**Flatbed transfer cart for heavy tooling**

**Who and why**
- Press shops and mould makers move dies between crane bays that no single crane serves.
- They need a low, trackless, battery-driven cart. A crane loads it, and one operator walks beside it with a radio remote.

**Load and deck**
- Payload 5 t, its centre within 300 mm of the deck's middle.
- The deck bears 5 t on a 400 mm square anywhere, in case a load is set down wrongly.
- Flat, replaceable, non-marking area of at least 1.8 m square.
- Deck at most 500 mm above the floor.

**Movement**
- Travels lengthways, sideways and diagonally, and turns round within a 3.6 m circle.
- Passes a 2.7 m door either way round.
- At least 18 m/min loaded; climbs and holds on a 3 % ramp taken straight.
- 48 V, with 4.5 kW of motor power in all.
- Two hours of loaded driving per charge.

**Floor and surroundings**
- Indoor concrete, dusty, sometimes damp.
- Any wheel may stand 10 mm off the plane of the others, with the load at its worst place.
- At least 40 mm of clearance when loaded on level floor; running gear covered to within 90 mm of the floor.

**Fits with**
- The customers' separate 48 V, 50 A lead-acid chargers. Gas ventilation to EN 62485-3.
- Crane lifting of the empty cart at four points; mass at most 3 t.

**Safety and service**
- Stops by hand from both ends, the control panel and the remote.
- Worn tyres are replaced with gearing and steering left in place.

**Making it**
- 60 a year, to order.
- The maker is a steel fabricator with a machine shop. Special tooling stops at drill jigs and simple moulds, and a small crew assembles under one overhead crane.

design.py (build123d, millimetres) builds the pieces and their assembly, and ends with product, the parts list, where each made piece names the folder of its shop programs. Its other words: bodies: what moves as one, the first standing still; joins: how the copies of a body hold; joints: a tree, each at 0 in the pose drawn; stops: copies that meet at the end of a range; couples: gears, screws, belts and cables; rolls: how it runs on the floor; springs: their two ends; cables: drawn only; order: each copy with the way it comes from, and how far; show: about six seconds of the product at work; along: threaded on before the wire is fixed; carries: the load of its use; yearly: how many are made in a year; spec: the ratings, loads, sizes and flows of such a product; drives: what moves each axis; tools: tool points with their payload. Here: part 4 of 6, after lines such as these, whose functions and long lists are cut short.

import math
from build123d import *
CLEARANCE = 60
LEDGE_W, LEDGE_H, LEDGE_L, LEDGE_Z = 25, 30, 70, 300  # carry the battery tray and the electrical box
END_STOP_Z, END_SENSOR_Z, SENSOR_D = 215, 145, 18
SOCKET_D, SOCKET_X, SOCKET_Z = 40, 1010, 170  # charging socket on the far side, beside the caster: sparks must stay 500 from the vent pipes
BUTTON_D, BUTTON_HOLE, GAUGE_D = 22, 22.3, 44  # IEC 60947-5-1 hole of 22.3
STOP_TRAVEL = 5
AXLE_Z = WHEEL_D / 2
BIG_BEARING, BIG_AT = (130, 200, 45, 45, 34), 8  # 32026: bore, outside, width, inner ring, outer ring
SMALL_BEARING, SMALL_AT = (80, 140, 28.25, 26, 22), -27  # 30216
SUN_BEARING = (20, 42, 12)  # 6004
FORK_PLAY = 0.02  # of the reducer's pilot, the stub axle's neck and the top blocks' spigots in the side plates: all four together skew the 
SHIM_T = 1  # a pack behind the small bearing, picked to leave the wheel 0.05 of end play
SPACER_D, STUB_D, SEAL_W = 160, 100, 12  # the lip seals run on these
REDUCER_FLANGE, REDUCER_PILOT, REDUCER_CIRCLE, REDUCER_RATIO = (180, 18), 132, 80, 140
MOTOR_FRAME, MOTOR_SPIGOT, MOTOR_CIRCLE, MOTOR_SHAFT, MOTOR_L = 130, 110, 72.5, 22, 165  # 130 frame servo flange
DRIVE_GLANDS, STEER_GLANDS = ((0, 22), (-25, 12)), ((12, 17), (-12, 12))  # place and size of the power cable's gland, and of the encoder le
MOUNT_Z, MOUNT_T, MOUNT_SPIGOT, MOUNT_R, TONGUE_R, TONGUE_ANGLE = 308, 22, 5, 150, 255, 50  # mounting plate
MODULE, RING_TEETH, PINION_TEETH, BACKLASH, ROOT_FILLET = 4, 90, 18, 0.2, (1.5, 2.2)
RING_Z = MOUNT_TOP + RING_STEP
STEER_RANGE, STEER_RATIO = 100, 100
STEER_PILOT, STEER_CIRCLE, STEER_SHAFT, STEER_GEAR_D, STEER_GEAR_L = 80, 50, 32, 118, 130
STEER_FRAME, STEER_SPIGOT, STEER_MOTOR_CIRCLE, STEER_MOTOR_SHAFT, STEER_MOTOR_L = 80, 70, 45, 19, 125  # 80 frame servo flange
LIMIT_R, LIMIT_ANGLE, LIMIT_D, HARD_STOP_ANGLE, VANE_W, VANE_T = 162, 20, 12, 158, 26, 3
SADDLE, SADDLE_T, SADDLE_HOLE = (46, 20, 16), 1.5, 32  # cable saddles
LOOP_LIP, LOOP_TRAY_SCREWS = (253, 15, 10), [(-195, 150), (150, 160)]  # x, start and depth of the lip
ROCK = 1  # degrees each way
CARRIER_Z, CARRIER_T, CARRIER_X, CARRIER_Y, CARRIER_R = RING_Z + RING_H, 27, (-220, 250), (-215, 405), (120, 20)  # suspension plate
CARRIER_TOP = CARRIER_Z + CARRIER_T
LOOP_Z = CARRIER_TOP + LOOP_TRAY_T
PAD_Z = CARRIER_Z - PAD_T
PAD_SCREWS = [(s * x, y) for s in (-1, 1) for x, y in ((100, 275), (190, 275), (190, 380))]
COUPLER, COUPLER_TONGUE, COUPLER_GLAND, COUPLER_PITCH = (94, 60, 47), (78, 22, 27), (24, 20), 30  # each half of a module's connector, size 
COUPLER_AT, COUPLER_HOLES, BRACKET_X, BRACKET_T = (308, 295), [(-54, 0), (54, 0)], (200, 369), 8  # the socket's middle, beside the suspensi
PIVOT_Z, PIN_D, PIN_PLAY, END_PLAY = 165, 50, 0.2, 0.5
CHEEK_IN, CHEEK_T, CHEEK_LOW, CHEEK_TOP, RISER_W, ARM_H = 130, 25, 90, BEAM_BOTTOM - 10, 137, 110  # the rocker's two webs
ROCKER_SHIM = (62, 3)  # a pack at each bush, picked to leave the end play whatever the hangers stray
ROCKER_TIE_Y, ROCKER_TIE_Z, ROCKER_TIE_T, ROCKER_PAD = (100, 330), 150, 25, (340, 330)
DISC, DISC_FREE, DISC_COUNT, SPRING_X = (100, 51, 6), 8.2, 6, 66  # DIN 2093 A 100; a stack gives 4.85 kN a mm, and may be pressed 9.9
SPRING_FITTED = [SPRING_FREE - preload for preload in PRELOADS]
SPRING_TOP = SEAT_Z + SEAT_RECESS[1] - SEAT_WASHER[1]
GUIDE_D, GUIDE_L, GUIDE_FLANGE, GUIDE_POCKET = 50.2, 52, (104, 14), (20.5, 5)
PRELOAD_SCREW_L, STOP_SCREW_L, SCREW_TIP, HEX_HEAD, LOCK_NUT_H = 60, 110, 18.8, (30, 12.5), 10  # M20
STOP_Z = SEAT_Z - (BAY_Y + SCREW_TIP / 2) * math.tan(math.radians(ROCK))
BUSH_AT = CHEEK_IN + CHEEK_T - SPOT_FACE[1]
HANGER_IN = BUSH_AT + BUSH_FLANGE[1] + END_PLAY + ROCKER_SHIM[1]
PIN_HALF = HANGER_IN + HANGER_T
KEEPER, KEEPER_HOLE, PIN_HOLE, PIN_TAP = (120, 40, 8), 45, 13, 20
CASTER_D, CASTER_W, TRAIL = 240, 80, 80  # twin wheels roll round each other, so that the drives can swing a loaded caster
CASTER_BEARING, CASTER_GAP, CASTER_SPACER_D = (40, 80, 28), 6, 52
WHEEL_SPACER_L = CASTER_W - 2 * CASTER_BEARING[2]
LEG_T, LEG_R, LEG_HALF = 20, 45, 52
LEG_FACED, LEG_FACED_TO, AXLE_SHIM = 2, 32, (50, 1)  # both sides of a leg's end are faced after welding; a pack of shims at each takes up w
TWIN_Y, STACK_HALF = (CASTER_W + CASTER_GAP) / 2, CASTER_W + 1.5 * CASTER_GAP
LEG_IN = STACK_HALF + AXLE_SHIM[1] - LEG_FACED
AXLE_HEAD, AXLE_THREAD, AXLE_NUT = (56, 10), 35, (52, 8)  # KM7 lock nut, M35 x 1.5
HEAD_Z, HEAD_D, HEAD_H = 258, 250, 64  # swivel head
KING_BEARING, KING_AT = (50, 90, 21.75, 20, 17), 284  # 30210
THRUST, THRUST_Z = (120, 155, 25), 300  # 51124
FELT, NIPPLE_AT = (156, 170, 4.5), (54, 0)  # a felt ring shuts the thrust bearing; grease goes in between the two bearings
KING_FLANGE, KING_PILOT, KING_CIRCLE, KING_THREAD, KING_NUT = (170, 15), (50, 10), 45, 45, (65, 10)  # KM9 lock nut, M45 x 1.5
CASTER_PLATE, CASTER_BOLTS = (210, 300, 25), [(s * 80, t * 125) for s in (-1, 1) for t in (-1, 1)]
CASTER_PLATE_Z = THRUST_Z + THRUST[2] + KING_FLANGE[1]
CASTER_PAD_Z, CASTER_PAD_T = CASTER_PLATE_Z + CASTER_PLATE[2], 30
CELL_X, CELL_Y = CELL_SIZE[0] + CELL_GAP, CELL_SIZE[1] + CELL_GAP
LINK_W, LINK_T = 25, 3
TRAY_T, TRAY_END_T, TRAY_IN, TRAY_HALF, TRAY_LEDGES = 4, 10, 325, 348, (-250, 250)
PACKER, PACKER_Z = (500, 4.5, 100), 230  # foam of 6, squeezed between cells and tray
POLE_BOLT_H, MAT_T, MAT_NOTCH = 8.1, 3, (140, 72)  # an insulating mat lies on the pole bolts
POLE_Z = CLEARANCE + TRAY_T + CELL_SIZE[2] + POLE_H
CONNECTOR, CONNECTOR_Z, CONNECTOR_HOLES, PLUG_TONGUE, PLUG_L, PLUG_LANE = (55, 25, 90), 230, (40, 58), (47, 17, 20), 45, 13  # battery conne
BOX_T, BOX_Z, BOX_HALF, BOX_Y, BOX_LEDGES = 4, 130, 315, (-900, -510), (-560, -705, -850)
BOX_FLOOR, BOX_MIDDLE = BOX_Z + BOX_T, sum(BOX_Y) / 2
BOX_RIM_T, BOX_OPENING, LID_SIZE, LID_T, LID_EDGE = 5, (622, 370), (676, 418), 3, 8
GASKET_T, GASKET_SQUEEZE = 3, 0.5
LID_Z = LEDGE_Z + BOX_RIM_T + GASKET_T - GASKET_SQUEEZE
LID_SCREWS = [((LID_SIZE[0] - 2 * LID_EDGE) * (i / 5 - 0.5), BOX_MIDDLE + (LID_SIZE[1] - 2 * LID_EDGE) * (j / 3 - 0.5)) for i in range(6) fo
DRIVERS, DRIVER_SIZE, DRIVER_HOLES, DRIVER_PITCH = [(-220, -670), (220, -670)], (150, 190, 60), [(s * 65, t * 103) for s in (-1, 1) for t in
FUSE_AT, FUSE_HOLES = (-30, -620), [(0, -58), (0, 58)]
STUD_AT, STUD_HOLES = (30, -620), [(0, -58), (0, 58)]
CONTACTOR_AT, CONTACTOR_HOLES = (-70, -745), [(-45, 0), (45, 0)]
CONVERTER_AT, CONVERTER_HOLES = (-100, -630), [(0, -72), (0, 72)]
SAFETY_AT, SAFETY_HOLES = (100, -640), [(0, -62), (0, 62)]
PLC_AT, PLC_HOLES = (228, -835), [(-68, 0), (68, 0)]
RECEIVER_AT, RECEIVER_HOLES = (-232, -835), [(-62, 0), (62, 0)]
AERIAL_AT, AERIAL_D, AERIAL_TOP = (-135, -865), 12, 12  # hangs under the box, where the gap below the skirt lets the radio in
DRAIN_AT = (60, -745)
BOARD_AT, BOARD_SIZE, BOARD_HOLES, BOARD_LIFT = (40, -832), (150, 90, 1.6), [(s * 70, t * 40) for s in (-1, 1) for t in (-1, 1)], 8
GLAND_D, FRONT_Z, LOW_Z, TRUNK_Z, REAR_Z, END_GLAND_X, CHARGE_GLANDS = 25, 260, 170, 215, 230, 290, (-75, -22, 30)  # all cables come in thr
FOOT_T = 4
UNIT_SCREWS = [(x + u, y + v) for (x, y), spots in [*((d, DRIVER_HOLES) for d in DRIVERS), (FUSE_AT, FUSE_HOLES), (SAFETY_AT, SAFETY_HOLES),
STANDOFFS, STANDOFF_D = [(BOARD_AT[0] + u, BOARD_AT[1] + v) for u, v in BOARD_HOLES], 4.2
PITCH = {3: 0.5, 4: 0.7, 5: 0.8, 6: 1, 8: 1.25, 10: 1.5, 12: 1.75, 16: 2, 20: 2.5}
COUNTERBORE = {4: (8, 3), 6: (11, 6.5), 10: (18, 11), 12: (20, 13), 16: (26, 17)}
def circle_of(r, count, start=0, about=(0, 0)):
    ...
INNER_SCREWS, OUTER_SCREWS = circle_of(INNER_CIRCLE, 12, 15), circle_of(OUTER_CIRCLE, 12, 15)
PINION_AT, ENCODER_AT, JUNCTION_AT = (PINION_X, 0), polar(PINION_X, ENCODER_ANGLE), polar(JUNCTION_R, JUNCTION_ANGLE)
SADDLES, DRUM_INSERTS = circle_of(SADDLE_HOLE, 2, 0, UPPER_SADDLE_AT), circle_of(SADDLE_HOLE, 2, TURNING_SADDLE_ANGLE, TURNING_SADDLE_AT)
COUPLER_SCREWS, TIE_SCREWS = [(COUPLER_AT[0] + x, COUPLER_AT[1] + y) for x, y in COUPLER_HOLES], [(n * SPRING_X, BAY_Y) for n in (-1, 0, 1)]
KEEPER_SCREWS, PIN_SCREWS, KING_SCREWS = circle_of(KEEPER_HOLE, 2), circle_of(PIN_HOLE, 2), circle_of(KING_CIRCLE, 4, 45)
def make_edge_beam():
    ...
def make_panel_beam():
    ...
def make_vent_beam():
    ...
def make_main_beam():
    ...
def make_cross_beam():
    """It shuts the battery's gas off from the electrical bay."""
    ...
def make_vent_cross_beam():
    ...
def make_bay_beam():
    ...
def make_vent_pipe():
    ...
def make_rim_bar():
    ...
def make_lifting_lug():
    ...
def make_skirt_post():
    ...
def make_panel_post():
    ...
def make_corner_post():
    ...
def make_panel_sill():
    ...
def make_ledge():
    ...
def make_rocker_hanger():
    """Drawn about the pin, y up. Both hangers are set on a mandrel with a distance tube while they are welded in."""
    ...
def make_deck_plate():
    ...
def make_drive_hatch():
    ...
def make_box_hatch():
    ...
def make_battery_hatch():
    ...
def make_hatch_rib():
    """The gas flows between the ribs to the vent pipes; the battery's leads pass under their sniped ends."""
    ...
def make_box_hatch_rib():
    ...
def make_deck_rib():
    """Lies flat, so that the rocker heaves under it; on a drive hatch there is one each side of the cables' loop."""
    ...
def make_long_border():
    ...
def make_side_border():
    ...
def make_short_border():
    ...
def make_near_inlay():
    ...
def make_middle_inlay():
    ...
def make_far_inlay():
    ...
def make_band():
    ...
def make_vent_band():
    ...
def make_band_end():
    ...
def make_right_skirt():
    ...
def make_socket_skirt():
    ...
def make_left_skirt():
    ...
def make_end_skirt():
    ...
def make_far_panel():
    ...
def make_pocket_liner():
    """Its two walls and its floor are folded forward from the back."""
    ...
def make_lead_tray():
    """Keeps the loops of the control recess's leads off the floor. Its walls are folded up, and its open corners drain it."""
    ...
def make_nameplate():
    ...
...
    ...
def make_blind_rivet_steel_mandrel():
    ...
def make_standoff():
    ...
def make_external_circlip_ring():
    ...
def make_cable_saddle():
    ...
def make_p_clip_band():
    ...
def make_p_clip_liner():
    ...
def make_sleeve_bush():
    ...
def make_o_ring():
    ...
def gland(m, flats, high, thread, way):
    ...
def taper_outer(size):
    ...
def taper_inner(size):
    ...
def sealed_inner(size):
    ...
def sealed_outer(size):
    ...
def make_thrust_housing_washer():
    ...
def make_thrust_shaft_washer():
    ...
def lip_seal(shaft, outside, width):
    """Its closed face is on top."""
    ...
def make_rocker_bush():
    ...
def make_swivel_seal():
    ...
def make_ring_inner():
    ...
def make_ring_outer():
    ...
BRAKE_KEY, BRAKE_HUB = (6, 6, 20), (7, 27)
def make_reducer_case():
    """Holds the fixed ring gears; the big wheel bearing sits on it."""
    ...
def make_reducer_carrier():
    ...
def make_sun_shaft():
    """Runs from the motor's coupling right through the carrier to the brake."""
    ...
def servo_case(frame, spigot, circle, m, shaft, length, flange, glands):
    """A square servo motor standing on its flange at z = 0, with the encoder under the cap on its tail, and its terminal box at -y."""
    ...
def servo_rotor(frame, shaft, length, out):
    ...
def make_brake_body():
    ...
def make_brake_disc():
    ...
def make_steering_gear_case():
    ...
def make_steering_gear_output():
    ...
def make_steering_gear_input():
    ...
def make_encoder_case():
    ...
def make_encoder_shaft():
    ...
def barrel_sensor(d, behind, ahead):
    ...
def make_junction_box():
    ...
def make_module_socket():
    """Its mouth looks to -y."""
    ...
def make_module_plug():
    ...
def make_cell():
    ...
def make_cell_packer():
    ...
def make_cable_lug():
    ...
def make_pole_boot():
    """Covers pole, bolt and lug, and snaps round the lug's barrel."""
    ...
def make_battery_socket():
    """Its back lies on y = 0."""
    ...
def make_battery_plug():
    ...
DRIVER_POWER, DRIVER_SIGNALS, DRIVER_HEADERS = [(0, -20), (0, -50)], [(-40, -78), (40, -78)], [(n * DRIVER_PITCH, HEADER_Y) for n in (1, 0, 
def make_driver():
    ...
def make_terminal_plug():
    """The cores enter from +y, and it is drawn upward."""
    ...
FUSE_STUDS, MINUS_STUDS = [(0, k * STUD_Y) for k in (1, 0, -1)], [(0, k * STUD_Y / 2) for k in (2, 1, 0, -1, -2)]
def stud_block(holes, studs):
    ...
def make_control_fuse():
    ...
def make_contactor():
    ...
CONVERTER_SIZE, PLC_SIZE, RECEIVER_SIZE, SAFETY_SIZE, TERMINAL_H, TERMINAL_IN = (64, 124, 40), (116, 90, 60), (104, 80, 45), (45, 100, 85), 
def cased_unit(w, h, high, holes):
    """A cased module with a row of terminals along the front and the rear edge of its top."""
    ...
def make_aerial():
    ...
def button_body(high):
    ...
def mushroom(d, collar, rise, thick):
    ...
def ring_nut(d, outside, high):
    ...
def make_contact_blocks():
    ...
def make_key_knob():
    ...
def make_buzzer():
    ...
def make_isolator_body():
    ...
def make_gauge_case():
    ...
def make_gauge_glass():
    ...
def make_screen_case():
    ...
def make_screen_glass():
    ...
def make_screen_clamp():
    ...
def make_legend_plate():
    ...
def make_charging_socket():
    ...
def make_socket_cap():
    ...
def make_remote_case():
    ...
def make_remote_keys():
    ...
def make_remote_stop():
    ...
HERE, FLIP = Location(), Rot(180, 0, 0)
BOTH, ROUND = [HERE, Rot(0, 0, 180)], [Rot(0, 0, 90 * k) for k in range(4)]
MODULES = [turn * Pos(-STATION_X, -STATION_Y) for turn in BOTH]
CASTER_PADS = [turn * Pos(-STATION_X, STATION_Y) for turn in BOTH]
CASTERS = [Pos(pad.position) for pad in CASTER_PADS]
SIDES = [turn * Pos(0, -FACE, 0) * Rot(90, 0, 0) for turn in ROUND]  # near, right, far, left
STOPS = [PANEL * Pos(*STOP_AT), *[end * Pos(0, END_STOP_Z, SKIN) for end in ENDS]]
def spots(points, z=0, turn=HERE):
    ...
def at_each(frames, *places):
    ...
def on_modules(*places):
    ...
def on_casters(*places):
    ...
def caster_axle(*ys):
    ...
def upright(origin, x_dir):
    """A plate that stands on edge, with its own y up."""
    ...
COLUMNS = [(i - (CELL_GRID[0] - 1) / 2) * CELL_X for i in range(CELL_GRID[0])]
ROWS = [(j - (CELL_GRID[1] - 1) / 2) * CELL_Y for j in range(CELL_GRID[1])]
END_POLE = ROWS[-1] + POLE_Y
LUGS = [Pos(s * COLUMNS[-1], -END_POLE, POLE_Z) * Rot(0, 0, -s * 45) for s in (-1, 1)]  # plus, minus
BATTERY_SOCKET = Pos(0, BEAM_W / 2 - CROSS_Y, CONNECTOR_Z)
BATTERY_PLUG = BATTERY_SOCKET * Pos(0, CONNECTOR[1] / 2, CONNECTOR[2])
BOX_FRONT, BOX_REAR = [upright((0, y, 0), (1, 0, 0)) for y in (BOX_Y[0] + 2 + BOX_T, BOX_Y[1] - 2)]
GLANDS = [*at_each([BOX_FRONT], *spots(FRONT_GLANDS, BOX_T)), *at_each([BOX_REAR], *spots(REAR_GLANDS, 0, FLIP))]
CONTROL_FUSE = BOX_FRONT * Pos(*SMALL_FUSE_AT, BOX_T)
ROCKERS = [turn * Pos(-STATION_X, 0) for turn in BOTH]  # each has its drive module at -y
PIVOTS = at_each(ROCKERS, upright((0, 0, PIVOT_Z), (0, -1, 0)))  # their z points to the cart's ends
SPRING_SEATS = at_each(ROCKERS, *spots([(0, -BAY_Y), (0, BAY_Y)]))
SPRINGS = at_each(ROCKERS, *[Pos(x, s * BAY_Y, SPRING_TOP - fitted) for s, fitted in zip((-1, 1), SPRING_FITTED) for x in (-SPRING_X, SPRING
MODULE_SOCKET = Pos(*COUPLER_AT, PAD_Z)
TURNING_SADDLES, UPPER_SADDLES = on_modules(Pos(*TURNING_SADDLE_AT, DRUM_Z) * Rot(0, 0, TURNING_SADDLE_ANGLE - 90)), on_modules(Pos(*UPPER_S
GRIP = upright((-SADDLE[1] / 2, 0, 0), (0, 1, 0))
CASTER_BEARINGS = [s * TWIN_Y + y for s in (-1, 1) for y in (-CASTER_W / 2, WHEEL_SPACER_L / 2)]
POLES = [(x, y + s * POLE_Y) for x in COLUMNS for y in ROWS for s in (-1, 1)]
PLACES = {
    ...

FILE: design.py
    # suspension
    "Suspension plate": on_modules(Pos(0, 0, CARRIER_Z)),
    "Outer ring screw": on_modules(*spots(OUTER_SCREWS, CARRIER_TOP - COUNTERBORE[12][1])),
    "Loop tray": on_modules(Pos(0, 0, CARRIER_TOP)),
    "Loop tray screw": on_modules(*spots(LOOP_TRAY_SCREWS, LOOP_Z)),
    "Upper saddle": UPPER_SADDLES,
    "Upper grip": at_each(UPPER_SADDLES, GRIP),
    "Upper saddle screw": on_modules(*spots(SADDLES, LOOP_Z + SADDLE_T)),
    "Module screw": on_modules(*spots(PAD_SCREWS, CARRIER_TOP - COUNTERBORE[16][1])),
    "Module socket": on_modules(MODULE_SOCKET),
    "Module socket screw": on_modules(*spots(COUPLER_SCREWS, PAD_Z + FOOT_T)),
    "Module plug": on_modules(MODULE_SOCKET * Pos(0, -COUPLER[1], 0)),
    "Rocker web": at_each(ROCKERS, upright((-CHEEK_IN - CHEEK_T, 0, 0), (0, 1, 0))),
    "Inner rocker web": at_each(ROCKERS, upright((CHEEK_IN, 0, 0), (0, 1, 0))),
    "Rocker tie": at_each(ROCKERS, *at_each(BOTH[::-1], Pos(0, 0, ROCKER_TIE_Z))),
    "Rocker drive pad": on_modules(Pos(0, 0, PAD_Z)),
    "Rocker caster pad": at_each(CASTER_PADS, Pos(0, 0, CASTER_PAD_Z)),
    "Socket bracket": on_modules(Pos(0, 0, PAD_Z - BRACKET_T)),
    "Rocker bush": at_each(PIVOTS, *at_each([HERE, FLIP], Pos(0, 0, BUSH_AT))),
    "Rocker shim": at_each(PIVOTS, *at_each([HERE, FLIP], Pos(0, 0, HANGER_IN - ROCKER_SHIM[1]))),
    "Rocker pin": PIVOTS,
    "Pin keeper": at_each(PIVOTS, Pos(0, 0, PIN_HALF)),
    "Pin screw": at_each(PIVOTS, *spots(PIN_SCREWS, PIN_HALF + KEEPER[2])),
    "Keeper screw": at_each(PIVOTS, *spots(KEEPER_SCREWS, PIN_HALF + KEEPER[2])),
    "Drive spring": SPRINGS[:2] + SPRINGS[4:6],
    "Caster spring": SPRINGS[2:4] + SPRINGS[6:],
    "Spring guide": SPRINGS,
    "Seat washer": at_each(SPRING_SEATS, *spots(circle_of(SPRING_X, 2, 180), SPRING_TOP)),
    "Preload screw": at_each(SPRINGS, Pos(0, 0, GUIDE_POCKET[1] - GUIDE_FLANGE[1] - PRELOAD_SCREW_L) * FLIP),
    "Rocker stop screw": at_each(SPRING_SEATS, Pos(0, 0, STOP_Z - STOP_SCREW_L) * FLIP),
    "Rocker lock nut": at_each(SPRING_SEATS, *spots([(x, 0) for x, _ in TIE_SCREWS], ROCKER_TIE_Z, FLIP)),
    # casters
    "Caster plate": on_casters(Pos(0, 0, CASTER_PLATE_Z)),
    "Caster screw": on_casters(*spots(CASTER_BOLTS, CASTER_PLATE_Z, FLIP)),
    "King pin": CASTERS,
    "King pin screw": on_casters(*spots(KING_SCREWS, CASTER_PAD_Z - COUNTERBORE[12][1])),
    "Thrust shaft washer": on_casters(Pos(0, 0, THRUST_Z)),
    "Thrust housing washer": on_casters(Pos(0, 0, THRUST_Z)),
    "Swivel bearing outer": on_casters(Pos(0, 0, KING_AT) * FLIP),
    "Swivel bearing inner": on_casters(Pos(0, 0, KING_AT) * FLIP),
    "Dust washer": on_casters(Pos(0, 0, KING_NUT_Z + KING_NUT[1])),
    "King pin nut": on_casters(Pos(0, 0, KING_NUT_Z)),
    "Swivel seal": on_casters(Pos(0, 0, THRUST_Z + THRUST[2])),
    "Grease nipple": on_casters(Pos(*NIPPLE_AT, HEAD_Z) * FLIP),
    "Swivel head": CASTERS,
    "Fork leg": on_casters(*[upright((-TRAIL, y, CASTER_D / 2), (1, 0, 0)) for y in (-LEG_IN, LEG_IN + LEG_T)]),
    "Caster core": caster_axle(-TWIN_Y, TWIN_Y),
    "Caster tread": caster_axle(-TWIN_Y, TWIN_Y),
    "Caster bearing outer": caster_axle(*CASTER_BEARINGS),
    "Caster bearing inner": caster_axle(*CASTER_BEARINGS),
    "Axle spacer": caster_axle(*[2 * k * TWIN_Y - STACK_HALF for k in range(3)]),
    "Axle shim": caster_axle(-STACK_HALF - AXLE_SHIM[1], STACK_HALF),
    "Wheel spacer": caster_axle(*[s * TWIN_Y - WHEEL_SPACER_L / 2 for s in (-1, 1)]),
    "Caster axle": caster_axle(0),
    "Axle nut": caster_axle(AXLE_GRIP),
    # battery
    "Battery tray": [HERE],
    "Tray end": at_each(BOTH, upright((0, -TRAY_HALF, 0), (1, 0, 0))),
    "Tray screw": spots(TRAY_BOLTS, LEDGE_Z + TRAY_T),
    "Cell packer": [turn * Pos(0, -half, PACKER_Z) for turn, half in zip(ROUND, 2 * (TRAY_HALF, TRAY_IN))],
    "Cell": [Pos(x, y, CLEARANCE + TRAY_T) * BOTH[i % 2] for i, x in enumerate(COLUMNS) for y in ROWS],
    "Cell link": [*spots([(x, y + CELL_Y / 2) for x in COLUMNS for y in ROWS[:-1]], POLE_Z, ROUND[1]), *spots([(x + CELL_X / 2, (-1) ** i * END_POLE) for i, x in enumerate(COLUMNS[:-1])], POLE_Z)],
    "Cable lug": LUGS,
    "Pole bolt": spots(POLES, POLE_Z + LINK_T),
    "Pole mat": [Pos(0, 0, POLE_Z + LINK_T + POLE_BOLT_H)],
    "Pole boot": LUGS,
    "Battery socket": [BATTERY_SOCKET],
    "Battery plug": [BATTERY_PLUG],
    "Connector screw": at_each([BATTERY_SOCKET], *[Pos(0, CONNECTOR[1] - COUNTERBORE[6][1], z) * Rot(-90, 0, 0) for z in CONNECTOR_HOLES]),
    # electrical box
    "Electrical box": [HERE],
    "Box front": [BOX_FRONT],
    "Box rear": [BOX_REAR],
    "Box rim": [Pos(0, 0, LEDGE_Z)],
    "Lid gasket": [Pos(0, 0, LID_Z - GASKET_T)],
    "Box lid": [Pos(0, 0, LID_Z)],
    "Lid screw": spots(LID_SCREWS, LID_Z + LID_T),
    "Box screw": spots(BOX_BOLTS, LEDGE_Z + BOX_RIM_T),
    "Box drain": spots([DRAIN_AT], BOX_Z, FLIP),
    "Gland": GLANDS,
    "Gland nut": at_each(GLANDS, Pos(0, 0, -BOX_T) * FLIP),
    "Servo driver": spots(DRIVERS, BOX_FLOOR),
    "Signal terminal plug": at_each(spots(DRIVERS, BOX_FLOOR), *spots(DRIVER_HEADERS[:1], DRIVER_SIZE[2])),
    "Motor terminal plug": at_each(spots(DRIVERS, BOX_FLOOR), *spots(DRIVER_HEADERS[1:], DRIVER_SIZE[2])),
    "Main fuse": spots([FUSE_AT], BOX_FLOOR),
    "Control fuse": [CONTROL_FUSE],
    "Fuse nut": [CONTROL_FUSE * Pos(0, 0, -BOX_T) * FLIP],
    "Minus block": spots([STUD_AT], BOX_FLOOR),
    "Contactor": spots([CONTACTOR_AT], BOX_FLOOR),
    "Converter": spots([CONVERTER_AT], BOX_FLOOR),
    "Safety relay": spots([SAFETY_AT], BOX_FLOOR),
    "Controller": spots([PLC_AT], BOX_FLOOR),
    "Receiver": spots([RECEIVER_AT], BOX_FLOOR),
    "Aerial": spots([AERIAL_AT], BOX_Z),
    "Aerial nut": spots([AERIAL_AT], BOX_FLOOR),
    "Unit screw": spots(UNIT_SCREWS, BOX_FLOOR + FOOT_T),
    "Standoff": spots(STANDOFFS, BOX_Z),
    "Relay board": spots([BOARD_AT], BOX_FLOOR + BOARD_LIFT),
    "Board screw": spots(STANDOFFS, BOX_FLOOR + BOARD_LIFT + BOARD_SIZE[2]),
}


def copies(name, piece):
    return [place * piece for place in PLACES[name]]


if __name__ == "__main__":
    assembly = Compound(children=[
        *copies("Main beam", make_main_beam()),  # Main beam
        *copies("Cross beam", make_cross_beam()),  # Cross beam
        *copies("Vent cross beam", make_vent_cross_beam()),  # Vent cross beam
        *copies("Bay beam", make_bay_beam()),  # Bay beam
        *copies("Panel beam", make_panel_beam()),  # Panel beam
        *copies("Edge beam", make_edge_beam()),  # Edge beam
        *copies("Vent beam", make_vent_beam()),  # Vent beam
        *copies("Vent pipe", make_vent_pipe()),  # Vent pipe
        *copies("Rocker hanger", make_rocker_hanger()),  # Rocker hanger
        *copies("Spring seat", make_spring_seat()),  # Spring seat
        *copies("Sleeve bush", make_sleeve_bush()),  # Sleeve bush
        *copies("Cable clip", make_p_clip_band()),  # Cable clip
        *copies("Cable clip liner", make_p_clip_liner()),  # Cable clip liner
        *copies("Cable clip screw", cap_screw(6, 10)),  # Cable clip screw
        *copies("Lower saddle", make_cable_saddle()),  # Lower saddle
        *copies("Lower grip", make_cable_grip()),  # Lower grip
        *copies("Charge grip", make_charge_grip()),  # Charge grip
        *copies("Lower saddle screw", cap_screw(5, 10)),  # Lower saddle screw
        *copies("Ledge", make_ledge()),  # Ledge
        *copies("Lifting lug", make_lifting_lug()),  # Lifting lug
        *copies("Pocket liner", make_pocket_liner()),  # Pocket liner
        *copies("Corner post", make_corner_post()),  # Corner post
        *copies("Skirt post", make_skirt_post()),  # Skirt post
        *copies("Panel post", make_panel_post()),  # Panel post
        *copies("Panel sill", make_panel_sill()),  # Panel sill
        *copies("Lead tray", make_lead_tray()),  # Lead tray
        *copies("Deck plate", make_deck_plate()),  # Deck plate
        *copies("Deck rib", make_deck_rib()),  # Deck rib
        *copies("Rim bar", make_rim_bar()),  # Rim bar
        *copies("Band", make_band()),  # Band
        *copies("Vent band", make_vent_band()),  # Vent band
        *copies("Band end", make_band_end()),  # Band end
        *copies("Drive hatch", make_drive_hatch()),  # Drive hatch
        *copies("Box hatch", make_box_hatch()),  # Box hatch
        *copies("Battery hatch", make_battery_hatch()),  # Battery hatch
        *copies("Hatch rib", make_hatch_rib()),  # Hatch rib
        *copies("Box hatch rib", make_box_hatch_rib()),  # Box hatch rib
        *copies("Drive hatch rib", make_deck_rib()),  # Drive hatch rib
        *copies("Long border", make_long_border()),  # Long border
        *copies("Side border", make_side_border()),  # Side border
        *copies("Short border", make_short_border()),  # Short border
        *copies("Border screw", sunk_screw(12)),  # Border screw
        *copies("Near inlay", make_near_inlay()),  # Near inlay
        *copies("Middle inlay", make_middle_inlay()),  # Middle inlay
        *copies("Far inlay", make_far_inlay()),  # Far inlay
        *copies("Left skirt", make_left_skirt()),  # Left skirt
        *copies("Right skirt", make_right_skirt()),  # Right skirt
        *copies("Socket skirt", make_socket_skirt()),  # Socket skirt
        *copies("End skirt", make_end_skirt()),  # End skirt
        *copies("Far panel", make_far_panel()),  # Far panel
        *copies("Side skirt screw", button_screw(6, 10)),  # Side skirt screw
        *copies("End skirt screw", button_screw(6, 10)),  # End skirt screw
        *copies("Far panel screw", button_screw(5, 10)),  # Far panel screw
        *copies("Nameplate", make_nameplate()),  # Nameplate
        *copies("Rivet", make_blind_rivet_steel_body()),  # Rivet
        *copies("Rivet mandrel", make_blind_rivet_steel_mandrel()),  # Rivet mandrel
        *copies("Panel bezel", make_panel_bezel()),  # Panel bezel
        *copies("Panel hood", make_panel_hood()),  # Panel hood
        *copies("Panel cheek", make_panel_cheek()),  # Panel cheek
        *copies("Bezel screw", button_screw(5, 10)),  # Bezel screw
        *copies("Screen case", make_screen_case()),  # Screen case
        *copies("Screen glass", make_screen_glass()),  # Screen glass
        *copies("Screen clamp", make_screen_clamp()),  # Screen clamp
        *copies("Screen clamp screw", cap_screw(4, 12)),  # Screen clamp screw
        *copies("Gauge case", make_gauge_case()),  # Gauge case
        *copies("Gauge glass", make_gauge_glass()),  # Gauge glass
        *copies("Gauge nut", ring_nut(GAUGE_D, 54, 6)),  # Gauge nut
        *copies("Isolator body", make_isolator_body()),  # Isolator body
        *copies("Isolator nut", ring_nut(BUTTON_D, 34, 8)),  # Isolator nut
        *copies("Isolator knob", mushroom(52, 12, 44, 20)),  # Isolator knob
        *copies("Buzzer", make_buzzer()),  # Buzzer
        *copies("Key switch body", button_body(11)),  # Key switch body
        *copies("Key switch knob", make_key_knob()),  # Key switch knob
        *copies("Key switch contacts", make_contact_blocks()),  # Key switch contacts
        *copies("Panel stop body", button_body(11)),  # Panel stop body
        *copies("Panel stop head", mushroom(40, 11, 35, 17)),  # Panel stop head
        *copies("Panel stop contacts", make_contact_blocks()),  # Panel stop contacts
        *copies("End stop body", button_body(8)),  # End stop body
        *copies("End stop head", mushroom(60, 8, 30, 16)),  # End stop head
        *copies("End stop contacts", make_contact_blocks()),  # End stop contacts
        *copies("Button nut", ring_nut(BUTTON_D, 29, 6)),  # Button nut
        *copies("Legend plate", make_legend_plate()),  # Legend plate
        *copies("Obstacle sensor", barrel_sensor(SENSOR_D, 26, 40)),  # Obstacle sensor
        *copies("Sensor nut", thin_nut(SENSOR_D, 24, 4)),  # Sensor nut
        *copies("Charging socket", make_charging_socket()),  # Charging socket
        *copies("Socket nut", thin_nut(SOCKET_D, 50, 7)),  # Socket nut
        *copies("Socket cap", make_socket_cap()),  # Socket cap
        *copies("Remote case", make_remote_case()),  # Remote case
        *copies("Remote keys", make_remote_keys()),  # Remote keys
        *copies("Remote stop", make_remote_stop()),  # Remote stop
        *copies("Wheel core", make_wheel_core()),  # Wheel core
        *copies("Wheel rim", make_wheel_rim()),  # Wheel rim
        *copies("Rim screw", cap_screw(10, 25)),  # Rim screw
        *copies("Drive tread", make_drive_tread()),  # Drive tread
        *copies("Wheel dowel", dowel(10, 24)),  # Wheel dowel
        *copies("Wheel screw", cap_screw(10, 30)),  # Wheel screw
        *copies("Big bearing outer", taper_outer(BIG_BEARING)),  # Big bearing outer
        *copies("Big bearing inner", taper_inner(BIG_BEARING)),  # Big bearing inner
        *copies("Big seal", lip_seal(SPACER_D, BIG_BEARING[1], SEAL_W)),  # Big seal
        *copies("Bearing spacer", make_bearing_spacer()),  # Bearing spacer
        *copies("Small bearing outer", taper_outer(SMALL_BEARING)),  # Small bearing outer
        *copies("Small bearing inner", taper_inner(SMALL_BEARING)),  # Small bearing inner
        *copies("Small seal", lip_seal(STUB_D - FORK_PLAY, SMALL_BEARING[1], SEAL_W)),  # Small seal
        *copies("Shim", flat_ring(SMALL_BEARING[0] + 0.1, STUB_D - 0.2, SHIM_T)),  # Shim
        *copies("Motor plate", make_motor_plate()),  # Motor plate
        *copies("Brake plate", make_brake_plate()),  # Brake plate
        *copies("Top block", make_top_block()),  # Top block
        *copies("Tie bar", make_tie_bar()),  # Tie bar
        *copies("Block screw", cap_screw(16, 45)),  # Block screw
        *copies("Drive reducer case", make_reducer_case()),  # Drive reducer case
        *copies("Drive reducer carrier", make_reducer_carrier()),  # Drive reducer carrier
        *copies("Drive reducer sun shaft", make_sun_shaft()),  # Drive reducer sun shaft
        *copies("Reducer screw", cap_screw(10, 30)),  # Reducer screw
        *copies("Drive motor", servo_case(MOTOR_FRAME, MOTOR_SPIGOT, MOTOR_CIRCLE, 8, MOTOR_SHAFT, MOTOR_L, 12, DRIVE_GLANDS)),  # Drive motor
        *copies("Drive rotor", servo_rotor(MOTOR_FRAME, MOTOR_SHAFT, MOTOR_L, 50)),  # Drive rotor
        *copies("Drive motor screw", cap_screw(8, 25)),  # Drive motor screw
        *copies("Stub axle", make_stub_axle()),  # Stub axle
        *copies("Stub screw", cap_screw(10, 30)),  # Stub screw
        *copies("Sun bearing outer", sealed_outer(SUN_BEARING)),  # Sun bearing outer
        *copies("Sun bearing inner", sealed_inner(SUN_BEARING)),  # Sun bearing inner
        *copies("Brake key", parallel_key(*BRAKE_KEY)),  # Brake key
        *copies("Brake body", make_brake_body()),  # Brake body
        *copies("Brake disc", make_brake_disc()),  # Brake disc
        *copies("Brake circlip", make_external_circlip_ring()),  # Brake circlip
        *copies("Brake screw", cap_screw(5, 60)),  # Brake screw
        *copies("Cover ring", make_o_ring()),  # Cover ring
        *copies("Brake cover", make_brake_cover()),  # Brake cover
        *copies("Cover screw", cap_screw(5, 16)),  # Cover screw
        *copies("Brake gland", gland(12, 15, 21, 7, 5.5)),  # Brake gland
        *copies("Brake plug", make_blanking_plug()),  # Brake plug
        *copies("Mounting plate", make_mounting_plate()),  # Mounting plate
        *copies("Fork dowel", dowel(8, 24)),  # Fork dowel
        *copies("Fork screw", cap_screw(12, 30)),  # Fork screw
        *copies("Steering reducer case", make_steering_gear_case()),  # Steering reducer case
        *copies("Steering reducer output", make_steering_gear_output()),  # Steering reducer output
        *copies("Steering reducer input", make_steering_gear_input()),  # Steering reducer input
        *copies("Steering reducer screw", cap_screw(10, 25)),  # Steering reducer screw
        *copies("Steering motor", servo_case(STEER_FRAME, STEER_SPIGOT, STEER_MOTOR_CIRCLE, 6, STEER_MOTOR_SHAFT, STEER_MOTOR_L, 10, STEER_GLANDS)),  # Steering motor
        *copies("Steering rotor", servo_rotor(STEER_FRAME, STEER_MOTOR_SHAFT, STEER_MOTOR_L, 40)),  # Steering rotor
        *copies("Steering motor screw", cap_screw(6, 20)),  # Steering motor screw
        *copies("Pinion key", make_pinion_key()),  # Pinion key
        *copies("Pinion", make_pinion()),  # Pinion
        *copies("End plate", make_end_plate()),  # End plate
        *copies("End plate screw", button_screw(10, 20)),  # End plate screw
        *copies("Encoder case", make_encoder_case()),  # Encoder case
        *copies("Encoder shaft", make_encoder_shaft()),  # Encoder shaft
        *copies("Encoder screw", cap_screw(4, 25)),  # Encoder screw
        *copies("Encoder gear", make_encoder_gear()),  # Encoder gear
        *copies("Encoder set screw", set_screw(4, 8)),  # Encoder set screw
        *copies("Limit switch", barrel_sensor(LIMIT_D, 24, MOUNT_T + 1)),  # Limit switch
        *copies("Limit switch nut", thin_nut(LIMIT_D, 17, 4)),  # Limit switch nut
        *copies("Junction box", make_junction_box()),  # Junction box
        *copies("Junction box screw", cap_screw(5, 12)),  # Junction box screw
        *copies("Upper saddle", make_cable_saddle()),  # Upper saddle
        *copies("Upper grip", make_cable_grip()),  # Upper grip
        *copies("Upper saddle screw", cap_screw(5, 10)),  # Upper saddle screw
        *copies("Module screw", cap_screw(16, 35)),  # Module screw
        *copies("Module socket", make_module_socket()),  # Module socket
        *copies("Module socket screw", cap_screw(5, 12)),  # Module socket screw
        *copies("Module plug", make_module_plug()),  # Module plug
        *copies("Rocker web", make_rocker_web()),  # Rocker web
        *copies("Inner rocker web", make_inner_rocker_web()),  # Inner rocker web
        *copies("Rocker tie", make_rocker_tie()),  # Rocker tie
        *copies("Rocker drive pad", make_rocker_drive_pad()),  # Rocker drive pad
        *copies("Rocker caster pad", make_rocker_caster_pad()),  # Rocker caster pad
        *copies("Socket bracket", make_socket_bracket()),  # Socket bracket
        *copies("Rocker bush", make_rocker_bush()),  # Rocker bush
        *copies("Rocker shim", flat_ring(PIN_D + 0.1, *ROCKER_SHIM)),  # Rocker shim
        *copies("Rocker pin", make_rocker_pin()),  # Rocker pin
        *copies("Pin keeper", make_pin_keeper()),  # Pin keeper
        *copies("Pin screw", cap_screw(8, 25)),  # Pin screw
        *copies("Keeper screw", cap_screw(10, 25)),  # Keeper screw
        *copies("Drive spring", disc_stack(SPRING_FITTED[0])),  # Drive spring
        *copies("Caster spring", disc_stack(SPRING_FITTED[1])),  # Caster spring
        *copies("Spring guide", make_spring_guide()),  # Spring guide
        *copies("Seat washer", make_seat_washer()),  # Seat washer
        *copies("Preload screw", hex_screw(PRELOAD_SCREW_L)),  # Preload screw
        *copies("Rocker stop screw", hex_screw(STOP_SCREW_L)),  # Rocker stop screw
        *copies("Rocker lock nut", thin_nut(20, HEX_HEAD[0], LOCK_NUT_H)),  # Rocker lock nut
        *copies("Slewing ring inner", make_ring_inner()),  # Slewing ring inner
        *copies("Slewing ring outer", make_ring_outer()),  # Slewing ring outer
        *copies("Inner ring screw", cap_screw(12, 40)),  # Inner ring screw
        *copies("Block tie screw", cap_screw(12, 30)),  # Block tie screw
        *copies("Limit vane", make_limit_vane()),  # Limit vane
        *copies("Hard stop screw", cap_screw(10, 20)),  # Hard stop screw
        *copies("Cable drum", make_cable_drum()),  # Cable drum
        *copies("Drum insert", make_insert()),  # Drum insert
        *copies("Turning saddle", make_cable_saddle()),  # Turning saddle
        *copies("Turning grip", make_cable_grip()),  # Turning grip
        *copies("Turning saddle screw", button_screw(5, 10)),  # Turning saddle screw
        *copies("Drum screw", cap_screw(5, 70)),  # Drum screw
        *copies("Suspension plate", make_suspension_plate()),  # Suspension plate
        *copies("Outer ring screw", cap_screw(12, 35)),  # Outer ring screw
        *copies("Loop tray", make_loop_tray()),  # Loop tray
        *copies("Loop tray screw", button_screw(5, 10)),  # Loop tray screw
        *copies("Caster plate", make_caster_plate()),  # Caster plate
        *copies("Caster screw", cap_screw(16, 50)),  # Caster screw
        *copies("King pin", make_king_pin()),  # King pin
        *copies("King pin screw", cap_screw(12, 30)),  # King pin screw
        *copies("Thrust shaft washer", make_thrust_shaft_washer()),  # Thrust shaft washer
        *copies("Thrust housing washer", make_thrust_housing_washer()),  # Thrust housing washer
        *copies("Swivel bearing outer", taper_outer(KING_BEARING)),  # Swivel bearing outer
        *copies("Swivel bearing inner", taper_inner(KING_BEARING)),  # Swivel bearing inner
        *copies("Dust washer", make_dust_washer()),  # Dust washer
        *copies("King pin nut", slotted_nut(KING_THREAD, *KING_NUT)),  # King pin nut
        *copies("Swivel seal", make_swivel_seal()),  # Swivel seal
        *copies("Grease nipple", make_grease_nipple()),  # Grease nipple
        *copies("Swivel head", make_swivel_head()),  # Swivel head
        *copies("Fork leg", make_fork_leg()),  # Fork leg
        *copies("Caster core", make_caster_core()),  # Caster core
        *copies("Caster tread", make_caster_tread()),  # Caster tread
        *copies("Caster bearing outer", sealed_outer(CASTER_BEARING)),  # Caster bearing outer
        *copies("Caster bearing inner", sealed_inner(CASTER_BEARING)),  # Caster bearing inner
        *copies("Axle spacer", make_axle_spacer()),  # Axle spacer
        *copies("Axle shim", flat_ring(CASTER_BEARING[0] + 0.1, *AXLE_SHIM)),  # Axle shim
        *copies("Wheel spacer", make_wheel_spacer()),  # Wheel spacer
        *copies("Caster axle", make_caster_axle()),  # Caster axle
        *copies("Axle nut", slotted_nut(AXLE_THREAD, *AXLE_NUT)),  # Axle nut
        *copies("Battery tray", make_battery_tray()),  # Battery tray
        *copies("Tray end", make_tray_end()),  # Tray end
        *copies("Tray screw", cap_screw(8, 25)),  # Tray screw
        *copies("Cell packer", make_cell_packer()),  # Cell packer
        *copies("Cell", make_cell()),  # Cell
        *copies("Cell link", make_cell_link()),  # Cell link
        *copies("Cable lug", make_cable_lug()),  # Cable lug
        *copies("Pole bolt", make_pole_bolt()),  # Pole bolt
        *copies("Pole mat", make_pole_mat()),  # Pole mat
        *copies("Pole boot", make_pole_boot()),  # Pole boot
        *copies("Battery socket", make_battery_socket()),  # Battery socket
        *copies("Battery plug", make_battery_plug()),  # Battery plug
        *copies("Connector screw", cap_screw(6, 30)),  # Connector screw
        *copies("Electrical box", make_electrical_box()),  # Electrical box
        *copies("Box front", make_box_front()),  # Box front
        *copies("Box rear", make_box_rear()),  # Box rear
        *copies("Box rim", make_box_rim()),  # Box rim
        *copies("Lid gasket", make_lid_gasket()),  # Lid gasket

        *copies("Box lid", make_box_lid()),  # Box lid
        *copies("Lid screw", cap_screw(5, 12)),  # Lid screw
        *copies("Box screw", cap_screw(8, 25)),  # Box screw
        *copies("Box drain", gland(12, 17, 10, BOX_T, 4)),  # Box drain
        *copies("Gland", gland(GLAND_D, 30, 30, 10, 17)),  # Gland
        *copies("Gland nut", thin_nut(GLAND_D, 32, 6)),  # Gland nut
        *copies("Servo driver", make_driver()),  # Servo driver
        *copies("Signal terminal plug", make_terminal_plug()),  # Signal terminal plug
        *copies("Motor terminal plug", make_terminal_plug()),  # Motor terminal plug
        *copies("Main fuse", stud_block(FUSE_HOLES, FUSE_STUDS)),  # Main fuse
        *copies("Control fuse", make_control_fuse()),  # Control fuse
        *copies("Fuse nut", ring_nut(BUTTON_D, 29, 6)),  # Fuse nut
        *copies("Minus block", stud_block(STUD_HOLES, MINUS_STUDS)),  # Minus block
        *copies("Contactor", make_contactor()),  # Contactor
        *copies("Converter", cased_unit(*CONVERTER_SIZE, CONVERTER_HOLES)),  # Converter
        *copies("Safety relay", cased_unit(*SAFETY_SIZE, SAFETY_HOLES)),  # Safety relay
        *copies("Controller", cased_unit(*PLC_SIZE, PLC_HOLES)),  # Controller
        *copies("Receiver", cased_unit(*RECEIVER_SIZE, RECEIVER_HOLES)),  # Receiver
        *copies("Aerial", make_aerial()),  # Aerial
        *copies("Aerial nut", thin_nut(AERIAL_D, 17, 4)),  # Aerial nut
        *copies("Unit screw", cap_screw(4, 8)),  # Unit screw
        *copies("Standoff", make_standoff()),  # Standoff
        *copies("Relay board", make_relay_board()),  # Relay board
        *copies("Board screw", cap_screw(3, 6)),  # Board screw
    ])


# ================================================================ product
S235, S355, C45, STAINLESS = "mild steel S235", "structural steel S355", "steel C45", "stainless steel 304"
YELLOW, BLUE, BLACK, GREY, BARE, PALE, TYRE = "#f7a00c paint", "#1f628c paint", "black paint", "light grey paint", "brushed stainless steel", "#cbc8a8 plastic", "#d9741e rubber"
TREAD = "rubber PU"  # polyurethane of 93 Shore A, moulded and cured on the rims and cores
LAMINATE = "phenolic laminate"
BIG = "taper roller bearing 32026, 130 x 200 x 45"
SMALL = "taper roller bearing 30216, 80 x 140 x 28.25"
SWIVEL = "taper roller bearing 30210, 50 x 90 x 21.75"
THRUST_UNIT = "thrust ball bearing 51124, 120 x 155 x 25"
SUN = "sealed deep groove ball bearing 6004-2RS, 20 x 42 x 12"
ROLLER = "sealed spherical roller bearing BS2-2208-2RS C3, 40 x 80 x 28"
SLEWING = "four-point slewing ring 150 x 368 x 40, sealed, 90 outer teeth of module 4"
DRIVE_REDUCER = "planetary wheel reducer 130 mm, three stages, 140:1, 650 N m, 1300 at most, through shaft for a brake, carrier floats 2 each way"
DRIVE_SERVO = "brushless servo motor 130 frame, 48 V, 1.5 kW, 4.8 N m, 3000 rpm, with encoder and terminal box"
STEER_REDUCER = "planetary gearbox 118 mm, two stages, 100:1, 230 N m, 368 at most, shaft 32 in taper roller bearings, 10 kN radial"
STEER_SERVO = "brushless servo motor 80 frame, 48 V, 750 W, 2.4 N m, 3000 rpm, with encoder and terminal box"
BRAKE = "spring-applied brake 8 N m, 24 V, bore 19, 103 x 49.8, flange, two release screws"
ABSOLUTE = "multi-turn absolute encoder 58 mm, CANopen, 24 V"
SCREEN = "7 inch touchscreen panel, 24 V, IP65"
GAUGE = "battery gauge 48 V, 52 mm bezel, IP65"
ISOLATOR = "battery isolator switch with mushroom knob, 48 V, 250 A, IP65, covered studs"
KEY_SWITCH = "on-off key selector 22 mm, flat black key, 2 NO, 10 A, IP65"
PANEL_STOP = "latching emergency stop 22 mm with low 40 mm mushroom, 2 NC, 10 A, IP65"
END_STOP = "latching emergency stop 22 mm with 60 mm mushroom, 2 NC, 10 A, IP65"
RIVET = "steel blind rivet 3.2 x 8, dome, zinc steel, grip 3 to 5"
SADDLE_CLAMP = "cable saddle 46 x 16, band 20 wide, two holes, zinc steel"
DISC_STACK = "stack of 6 disc springs DIN 2093 A, 100 x 51 x 6, in series, free length 49.2, 48000 N"
MODULE_CONNECTOR = "modular connector size 16B, IP65, keyed, screened, 3 x 70 A, 3 x 40 A and 17 signals, three glands"
CLIP = "P-clip 12 mm, band 15 wide, rubber-lined steel, M6"
RADIO = "handheld radio remote control 433 MHz, with stop button and its own cells"
X, Y, Z = Vector(1, 0, 0), Vector(0, 1, 0), Vector(0, 0, 1)
PAYLOAD = 5000


def made(folder, material, finish, **more):
    return {"folder": folder, "material": material, "finish": finish, **more}


def unit(name, material, finish, grams, threads=(), **more):
    return {"bought": name, "material": material, "finish": finish, "grams": grams, **({"threads": threads} if threads else {}), **more}


def inner(d, points, mouth, end, pitch=None):
    return [{"male": False, "d": d, "pitch": pitch or PITCH[d], "from": [x, y, mouth], "to": [x, y, end]} for x, y in points]


def outer(d, pitch, start, end):
    return [{"male": True, "d": d, "pitch": pitch, "from": [0, 0, start], "to": [0, 0, end]}]


def every(*names):
    return [f"{name}-{n + 1}" for name in names for n in range(len(PLACES[name]))]


def share(k, *names, of=2):
    """The copies that belong to the first (0) or the second (1) module, caster or side."""
    return [copy for name in names for size in [len(PLACES[name]) // of] for copy in every(name)[k * size:(k + 1) * size]]


def one(k, name):
    return share(k, name)[0]


def point(place, x=0, y=0, z=0):
    return (place * Pos(x, y, z)).position


def way(place, x=0, y=0, z=1):
    return point(place, x, y, z) - place.position


def put(names, side=Z, travel=500):
    return {"put": [names] if isinstance(names, str) else names, "from": side, "travel": travel}


def built(name, steps, side=Z, travel=500):
    return [{"group": name, "steps": steps}, put("@" + name, side, travel)]


def pairs(firsts, seconds, how):
    return [[a, b, how] for a, b in zip(firsts, seconds)]


def all_to(names, base, how):
    return [[name, base, how] for name in names]


# ---------------------------------------------------------------- bodies and joints
STATION_MOUNTS = ["Suspension plate", "Module screw", "Outer ring screw", "Slewing ring outer", "Limit vane", "Hard stop screw", "Upper saddle", "Upper grip", "Upper saddle screw", "Loop tray", "Loop tray screw",
                  "Caster plate", "Caster screw", "King pin", "King pin screw", "Thrust shaft washer", "Swivel bearing inner", "Dust washer", "King pin nut", "Swivel seal"]
ROCKER = ["Rocker web", "Inner rocker web", "Rocker tie", "Rocker drive pad", "Rocker caster pad", "Rocker bush", "Socket bracket", "Module socket", "Module socket screw", "Module plug",
          "Drive spring", "Caster spring", "Spring guide", "Preload screw", "Rocker stop screw", "Rocker lock nut"]
CARRIERS = ("left rocker", "right rocker")
MODULE_BODIES = {
    "steer": ["Mounting plate", "Slewing ring inner", "Inner ring screw", "Block tie screw", "Fork dowel", "Fork screw", "Motor plate", "Brake plate", "Top block", "Tie bar", "Block screw", "Drive reducer case", "Reducer screw",
              "Drive motor", "Drive motor screw", "Bearing spacer", "Big bearing inner", "Small bearing inner", "Shim", "Stub axle", "Stub screw", "Sun bearing outer", "Brake body", "Brake screw", "Cover ring", "Brake cover", "Cover screw", "Brake gland", "Brake plug",
              "Steering reducer case", "Steering reducer screw", "Steering motor", "Steering motor screw", "Encoder case", "Encoder screw", "Limit switch", "Limit switch nut", "Junction box", "Junction box screw", "Cable drum", "Drum insert", "Drum screw",
              "Turning saddle", "Turning grip", "Turning saddle screw"],
    "drive": ["Wheel core", "Wheel rim", "Rim screw", "Drive tread", "Wheel dowel", "Wheel screw", "Big bearing outer", "Big seal", "Small bearing outer", "Small seal", "Drive reducer carrier"],
    "drive rotor": ["Drive rotor", "Drive reducer sun shaft", "Sun bearing inner", "Brake key", "Brake disc", "Brake circlip"],
    "pinion": ["Pinion", "Pinion key", "End plate", "End plate screw", "Steering reducer output"],
    "steering rotor": ["Steering rotor", "Steering reducer input"],
    "encoder": ["Encoder gear", "Encoder set screw", "Encoder shaft"],
    "caster swivel": ["Swivel head", "Fork leg", "Thrust housing washer", "Swivel bearing outer", "Caster axle", "Axle nut", "Caster bearing inner", "Axle spacer", "Axle shim", "Wheel spacer", "Grease nipple"],
    "end stop": ["End stop head"],
}
CASTER_WHEELS = {f"caster wheel {n + 1}": share(n, "Caster core", "Caster tread", "Caster bearing outer", of=4) for n in range(4)}
RING_RATIO = RING_TEETH / PINION_TEETH


def joint(name, kind, on, at, axis, **more):
    return {"name": name, "type": kind, "on": on, "moves": name, "at": at, "axis": axis, **more}


def station_joints(k):
    module, caster, n = MODULES[k], CASTERS[k], k + 1
    return [
        joint(CARRIERS[k], "hinge", "frame", PIVOTS[k].position, -way(PIVOTS[k]), range=[-ROCK, ROCK], holds_by="load"),  # the floor sets it, against its springs
        joint(f"steer {n}", "hinge", CARRIERS[k], point(module, z=RING_Z), Z, range=[-STEER_RANGE, STEER_RANGE]),
        joint(f"drive {n}", "hinge", f"steer {n}", point(module, z=AXLE_Z), Y),
        joint(f"drive rotor {n}", "hinge", f"steer {n}", point(module, z=AXLE_Z), Y),
        joint(f"pinion {n}", "hinge", f"steer {n}", point(module, *PINION_AT, RING_Z), Z),
        joint(f"steering rotor {n}", "hinge", f"steer {n}", point(module, *PINION_AT, MOUNT_Z - STEER_GEAR_L), Z),
        joint(f"encoder {n}", "hinge", f"steer {n}", point(module, *ENCODER_AT, RING_Z), Z),
        joint(f"caster swivel {n}", "hinge", CARRIERS[k], point(caster, z=THRUST_Z), Z),
        *[joint(f"caster wheel {2 * k + twin}", "hinge", f"caster swivel {n}", point(caster, -TRAIL, y, CASTER_D / 2), Y) for twin, y in ((1, -TWIN_Y), (2, TWIN_Y))],
        joint(f"end stop {n}", "slide", "frame", STOPS[n].position, -way(STOPS[n]), range=[0, STOP_TRAVEL], holds_by=share(k, "End stop head", "End stop body")),
    ]


def station_couples(k):
    n = k + 1
    return [
        {"follows": f"drive rotor {n}", "drive": f"drive {n}", "ratio": REDUCER_RATIO, "between": share(k, "Drive reducer sun shaft", "Drive reducer carrier"), "unit": True},
        {"follows": f"pinion {n}", "drive": f"steer {n}", "ratio": RING_RATIO, "between": share(k, "Pinion", "Slewing ring outer")},
        {"follows": f"steering rotor {n}", "drive": f"pinion {n}", "ratio": STEER_RATIO, "between": share(k, "Steering reducer input", "Steering reducer output"), "unit": True},
        {"follows": f"encoder {n}", "drive": f"steer {n}", "ratio": RING_RATIO, "between": share(k, "Encoder gear", "Slewing ring outer")},
    ]


def station_drives(k):
    # 4.8 N m x 140 and 2.4 N m x 100 x 5, both at 85 %; 21 rpm is 20 m/min. The driver holds the steering's peak to what its gearbox bears.
    return [{"joint": f"drive {k + 1}", "by": share(k, "Drive motor", "Drive rotor"), "rated": 570, "peak": 1140, "speed": 128, "brake": True},
            {"joint": f"steer {k + 1}", "by": share(k, "Steering motor", "Steering rotor"), "rated": 1000, "peak": 1600, "speed": 30}]


# ---------------------------------------------------------------- joins; the frame is MAG welded, stainless to steel with 309L wire
EDGES = ["Panel beam-1", "Edge beam-1", "Vent beam-1", "Edge beam-2"]  # near, right, far, left
BANDS, CROSS_BEAMS = ["Band-1", "Band-2", "Vent band-1", "Band-3"], every("Cross beam", "Vent cross beam")
LEFT_RIGHT, WEBS = [EDGES[3], EDGES[1]], [share(k, "Rocker web", "Inner rocker web") for k in (0, 1)]
RIBBED = {"Deck rib": "Deck plate", "Drive hatch rib": "Drive hatch", "Box hatch rib": "Box hatch"}
twice = lambda names: [name for name in names for _ in range(2)]
joins = [
    *[[cross, main, "weld"] for cross in CROSS_BEAMS for main in every("Main beam")],
    *[[main, side, "weld"] for main in every("Main beam") for side in EDGES[::2]],
    *pairs(every("Bay beam"), twice(every("Main beam")), "weld"), *pairs(every("Bay beam"), twice(LEFT_RIGHT), "weld"),
    *pairs(EDGES, EDGES[1:] + EDGES[:1], "weld"),
    *[[pipe, beam, "weld"] for pipe in every("Vent pipe") for beam in (CROSS_BEAMS[1], EDGES[2])],
    *[[hanger, beam, "weld"] for k in (0, 1) for hanger in share(k, "Rocker hanger") for beam in share(k, "Bay beam")], *pairs(every("Spring seat"), every("Bay beam"), "weld"),
    *[[plate, web, "weld"] for k in (0, 1) for plate in share(k, "Rocker tie", "Rocker drive pad", "Rocker caster pad") for web in WEBS[k]],
    *pairs(every("Socket bracket"), every("Rocker drive pad"), "weld"), *pairs(every("Rocker bush"), WEBS[0] + WEBS[1], "press"),
    *pairs(every("Seat washer"), twice(every("Spring seat")), "glue"),  # retaining compound: they stay overhead while the rocker is lifted in
    *pairs(every("Ledge"), 5 * every("Main beam"), "weld"),
    *pairs(every("Lifting lug"), twice(EDGES[::2]), "weld"), *pairs(every("Lifting lug"), ["Main beam-1", "Main beam-2", "Main beam-2", "Main beam-1"], "weld"),
    *pairs(every("Pocket liner"), twice(EDGES[::2]), "weld"), *pairs(every("Sleeve bush"), twice(every("Rocker hanger")), "press"),
    *pairs(every("Corner post"), EDGES, "weld"), *pairs(every("Skirt post"), twice(EDGES), "weld"), *pairs(every("Panel post"), twice(EDGES[::2]), "weld"),
    *all_to(share(0, "Panel post"), "Panel sill-1", "weld"), *all_to(share(0, "Panel post"), "Lead tray-1", "weld"),
    *pairs(every("Deck plate"), every("Main beam"), "weld"), *pairs(every("Deck plate"), LEFT_RIGHT, "weld"),
    *[join for k in (0, 1) for rib, plate in RIBBED.items() for join in all_to(share(k, rib), one(k, plate), "weld")],
    *pairs(every("Rim bar"), EDGES, "weld"), *pairs(BANDS, EDGES, "weld"), *pairs(every("Band end"), EDGES, "weld"),
    *[[one(k, "Drive hatch"), beam, "rests"] for k in (0, 1) for beam in (one(k, "Main beam"), one(k, "Bay beam"), LEFT_RIGHT[k], EDGES[2 * k])],
    *[[one(k, "Box hatch"), beam, "rests"] for k in (0, 1) for beam in (CROSS_BEAMS[k], *every("Main beam"), EDGES[2 * k])],
    *[["Battery hatch-1", beam, "rests"] for beam in every("Main beam") + CROSS_BEAMS], *all_to(every("Hatch rib"), "Battery hatch-1", "weld"),
    *[[sheet, plate, "rests"] for sheet in every("Near inlay", "Middle inlay", "Far inlay") for plate in every("Deck plate", "Battery hatch")],
    ["Remote case-1", "Near inlay-1", "rests"],
    *all_to(every("Panel hood", "Panel cheek"), "Panel bezel-1", "weld"), *all_to(every("Panel cheek"), "Panel hood-1", "weld"), *all_to(every("Legend plate"), "Panel hood-1", "glue"),
    ["Screen glass-1", "Screen case-1", "glue"], *pairs(every("Charge grip", "Lower grip", "Turning grip", "Upper grip"), every("Lower saddle", "Turning saddle", "Upper saddle"), "glue"),
    ["Socket cap-1", "Charging socket-1", "press"], ["Battery plug-1", "Battery socket-1", "press"], *pairs(every("Pole boot"), every("Cable lug"), "snap"),
    *pairs(every("Module plug"), every("Module socket"), "press"), *[join for k in (0, 1) for join in all_to(share(k, "Signal terminal plug", "Motor terminal plug"), one(k, "Servo driver"), "press")],
    *all_to(every("Tray end"), "Battery tray-1", "weld"), *all_to(every("Cell"), "Battery tray-1", "rests"),
    *pairs(every("Cell packer"), ["Tray end-1", "Battery tray-1", "Tray end-2", "Battery tray-1"], "glue"),
    *[["Pole mat-1", bolt, "rests"] for bolt, (x, y) in zip(every("Pole bolt"), POLES) if abs(x) == COLUMNS[-1] and abs(y) < END_POLE - 1],
    *all_to(every("Box front", "Box rear", "Box rim"), "Electrical box-1", "weld"), *all_to(every("Box front", "Box rear"), "Box rim-1", "weld"),
    *all_to(every("Standoff"), "Electrical box-1", "press"), ["Lid gasket-1", "Box lid-1", "glue"],
    *pairs(every("Drive tread", "Caster tread"), every("Wheel rim", "Caster core"), "overmould"),
    *pairs(every("Bearing spacer"), every("Drive reducer case"), "glue"),  # retaining compound: the seal can't turn it, and no grease creeps under it
    *[join for name in ("Big bearing outer", "Small bearing outer", "Big seal", "Small seal") for join in pairs(every(name), every("Wheel core"), "press")],
    *pairs(every("Wheel dowel"), twice(every("Drive reducer carrier")), "press"),
    *pairs(every("Fork dowel"), twice(every("Motor plate")), "press"),
    *pairs(every("Sun bearing inner", "Big bearing inner", "Swivel bearing inner"), every("Drive reducer sun shaft", "Drive reducer case", "King pin"), "press"),
    *pairs(every("Thrust housing washer"), every("Swivel head"), "glue"),  # retaining compound: it finds its own centre first
    *pairs(every("Brake circlip"), every("Drive reducer sun shaft"), "snap"),
    *pairs(every("Drum insert"), twice(every("Cable drum")), "press"),  # set hot
    *[join for k in (0, 1) for join in all_to(share(k, "Rivet"), one(k, "Left skirt"), "stake")],  # blind rivets, upset by their mandrels
    *pairs(every("Swivel seal"), every("King pin"), "glue"),
    *pairs(every("Fork leg"), twice(every("Swivel head")), "weld"), *pairs(every("Swivel bearing outer"), every("Swivel head"), "press"),
    *pairs(every("Thrust shaft washer"), every("King pin"), "press"), *pairs(every("Caster bearing outer"), twice(every("Caster core")), "press"),
]


# ---------------------------------------------------------------- order of assembly
OUT = [way(side) for side in SIDES]  # near, right, far, left


def ribbed(rib):
    """Both plates of a kind, each with its ribs welded on first."""
    return [step for k in (0, 1) for step in built(f"{RIBBED[rib].lower()} {k + 1}", [{"put": share(k, RIBBED[rib])}, put(share(k, rib), -Z)])]


def frame_steps():
    return [
        {"put": ["Main beam-1"]}, put(CROSS_BEAMS, X), put("Main beam-2", X), put(share(0, "Bay beam"), -X), put(share(1, "Bay beam"), X),
        put(EDGES[3], -X), put(EDGES[1], X), put(EDGES[0], -Y), put(EDGES[2], Y),
        put(every("Ledge")), put(every("Vent pipe"), Y, 800), put(every("Rocker hanger", "Spring seat"), -Z),
        put(every("Lifting lug", "Corner post", "Skirt post", "Panel post"), -Z), put(every("Pocket liner", "Lead tray"), -Z), put("Panel sill-1", -Y),
        *ribbed("Deck rib"), put(every("Rim bar")[::2]), put(every("Rim bar")[1::2]),
        *[put([end, band], out) for end, band, out in zip(every("Band end"), BANDS, OUT)],
        *[put(share(k, "Sleeve bush")[n::2], way(PIVOTS[k]) * s, 20) for k in (0, 1) for n, s in enumerate((1, -1))],  # once the frame is painted
        put(every("Cable clip", "Cable clip liner", "Charge grip", "Lower grip"), -Z), put(every("Lower saddle"), -Z), put(every("Cable clip screw", "Lower saddle screw"), -Z),
        put("Battery socket-1", Y, 100), put(every("Connector screw"), Y, 100),
    ]


def rocker_steps(k):
    """The rocker goes in with its springs slack; their screws and the stop screws are set and locked once the pin is home."""
    out = way(PIVOTS[k])
    go = lambda side, *names: put(share(k, *names), side)
    rocker = [{"put": share(k, "Rocker web")}, go(-out, "Rocker tie"), go(-out, "Inner rocker web"), go(Z, "Rocker drive pad", "Rocker caster pad"), go(-Z, "Socket bracket"),
              *[put(bush, out * s) for bush, s in zip(share(k, "Rocker bush"), (1, -1))], go(Z, "Module socket"), go(Z, "Module socket screw"),
              go(-Z, "Rocker lock nut"), go(-Z, "Preload screw", "Rocker stop screw"), go(Z, "Spring guide"), go(Z, "Drive spring", "Caster spring")]
    return [go(-Z, "Seat washer"), *built(CARRIERS[k], rocker, -Z), go(-Z, "Rocker shim"), put(share(k, "Rocker pin"), out, 550), go(out, "Pin keeper"), go(out, "Pin screw", "Keeper screw")]
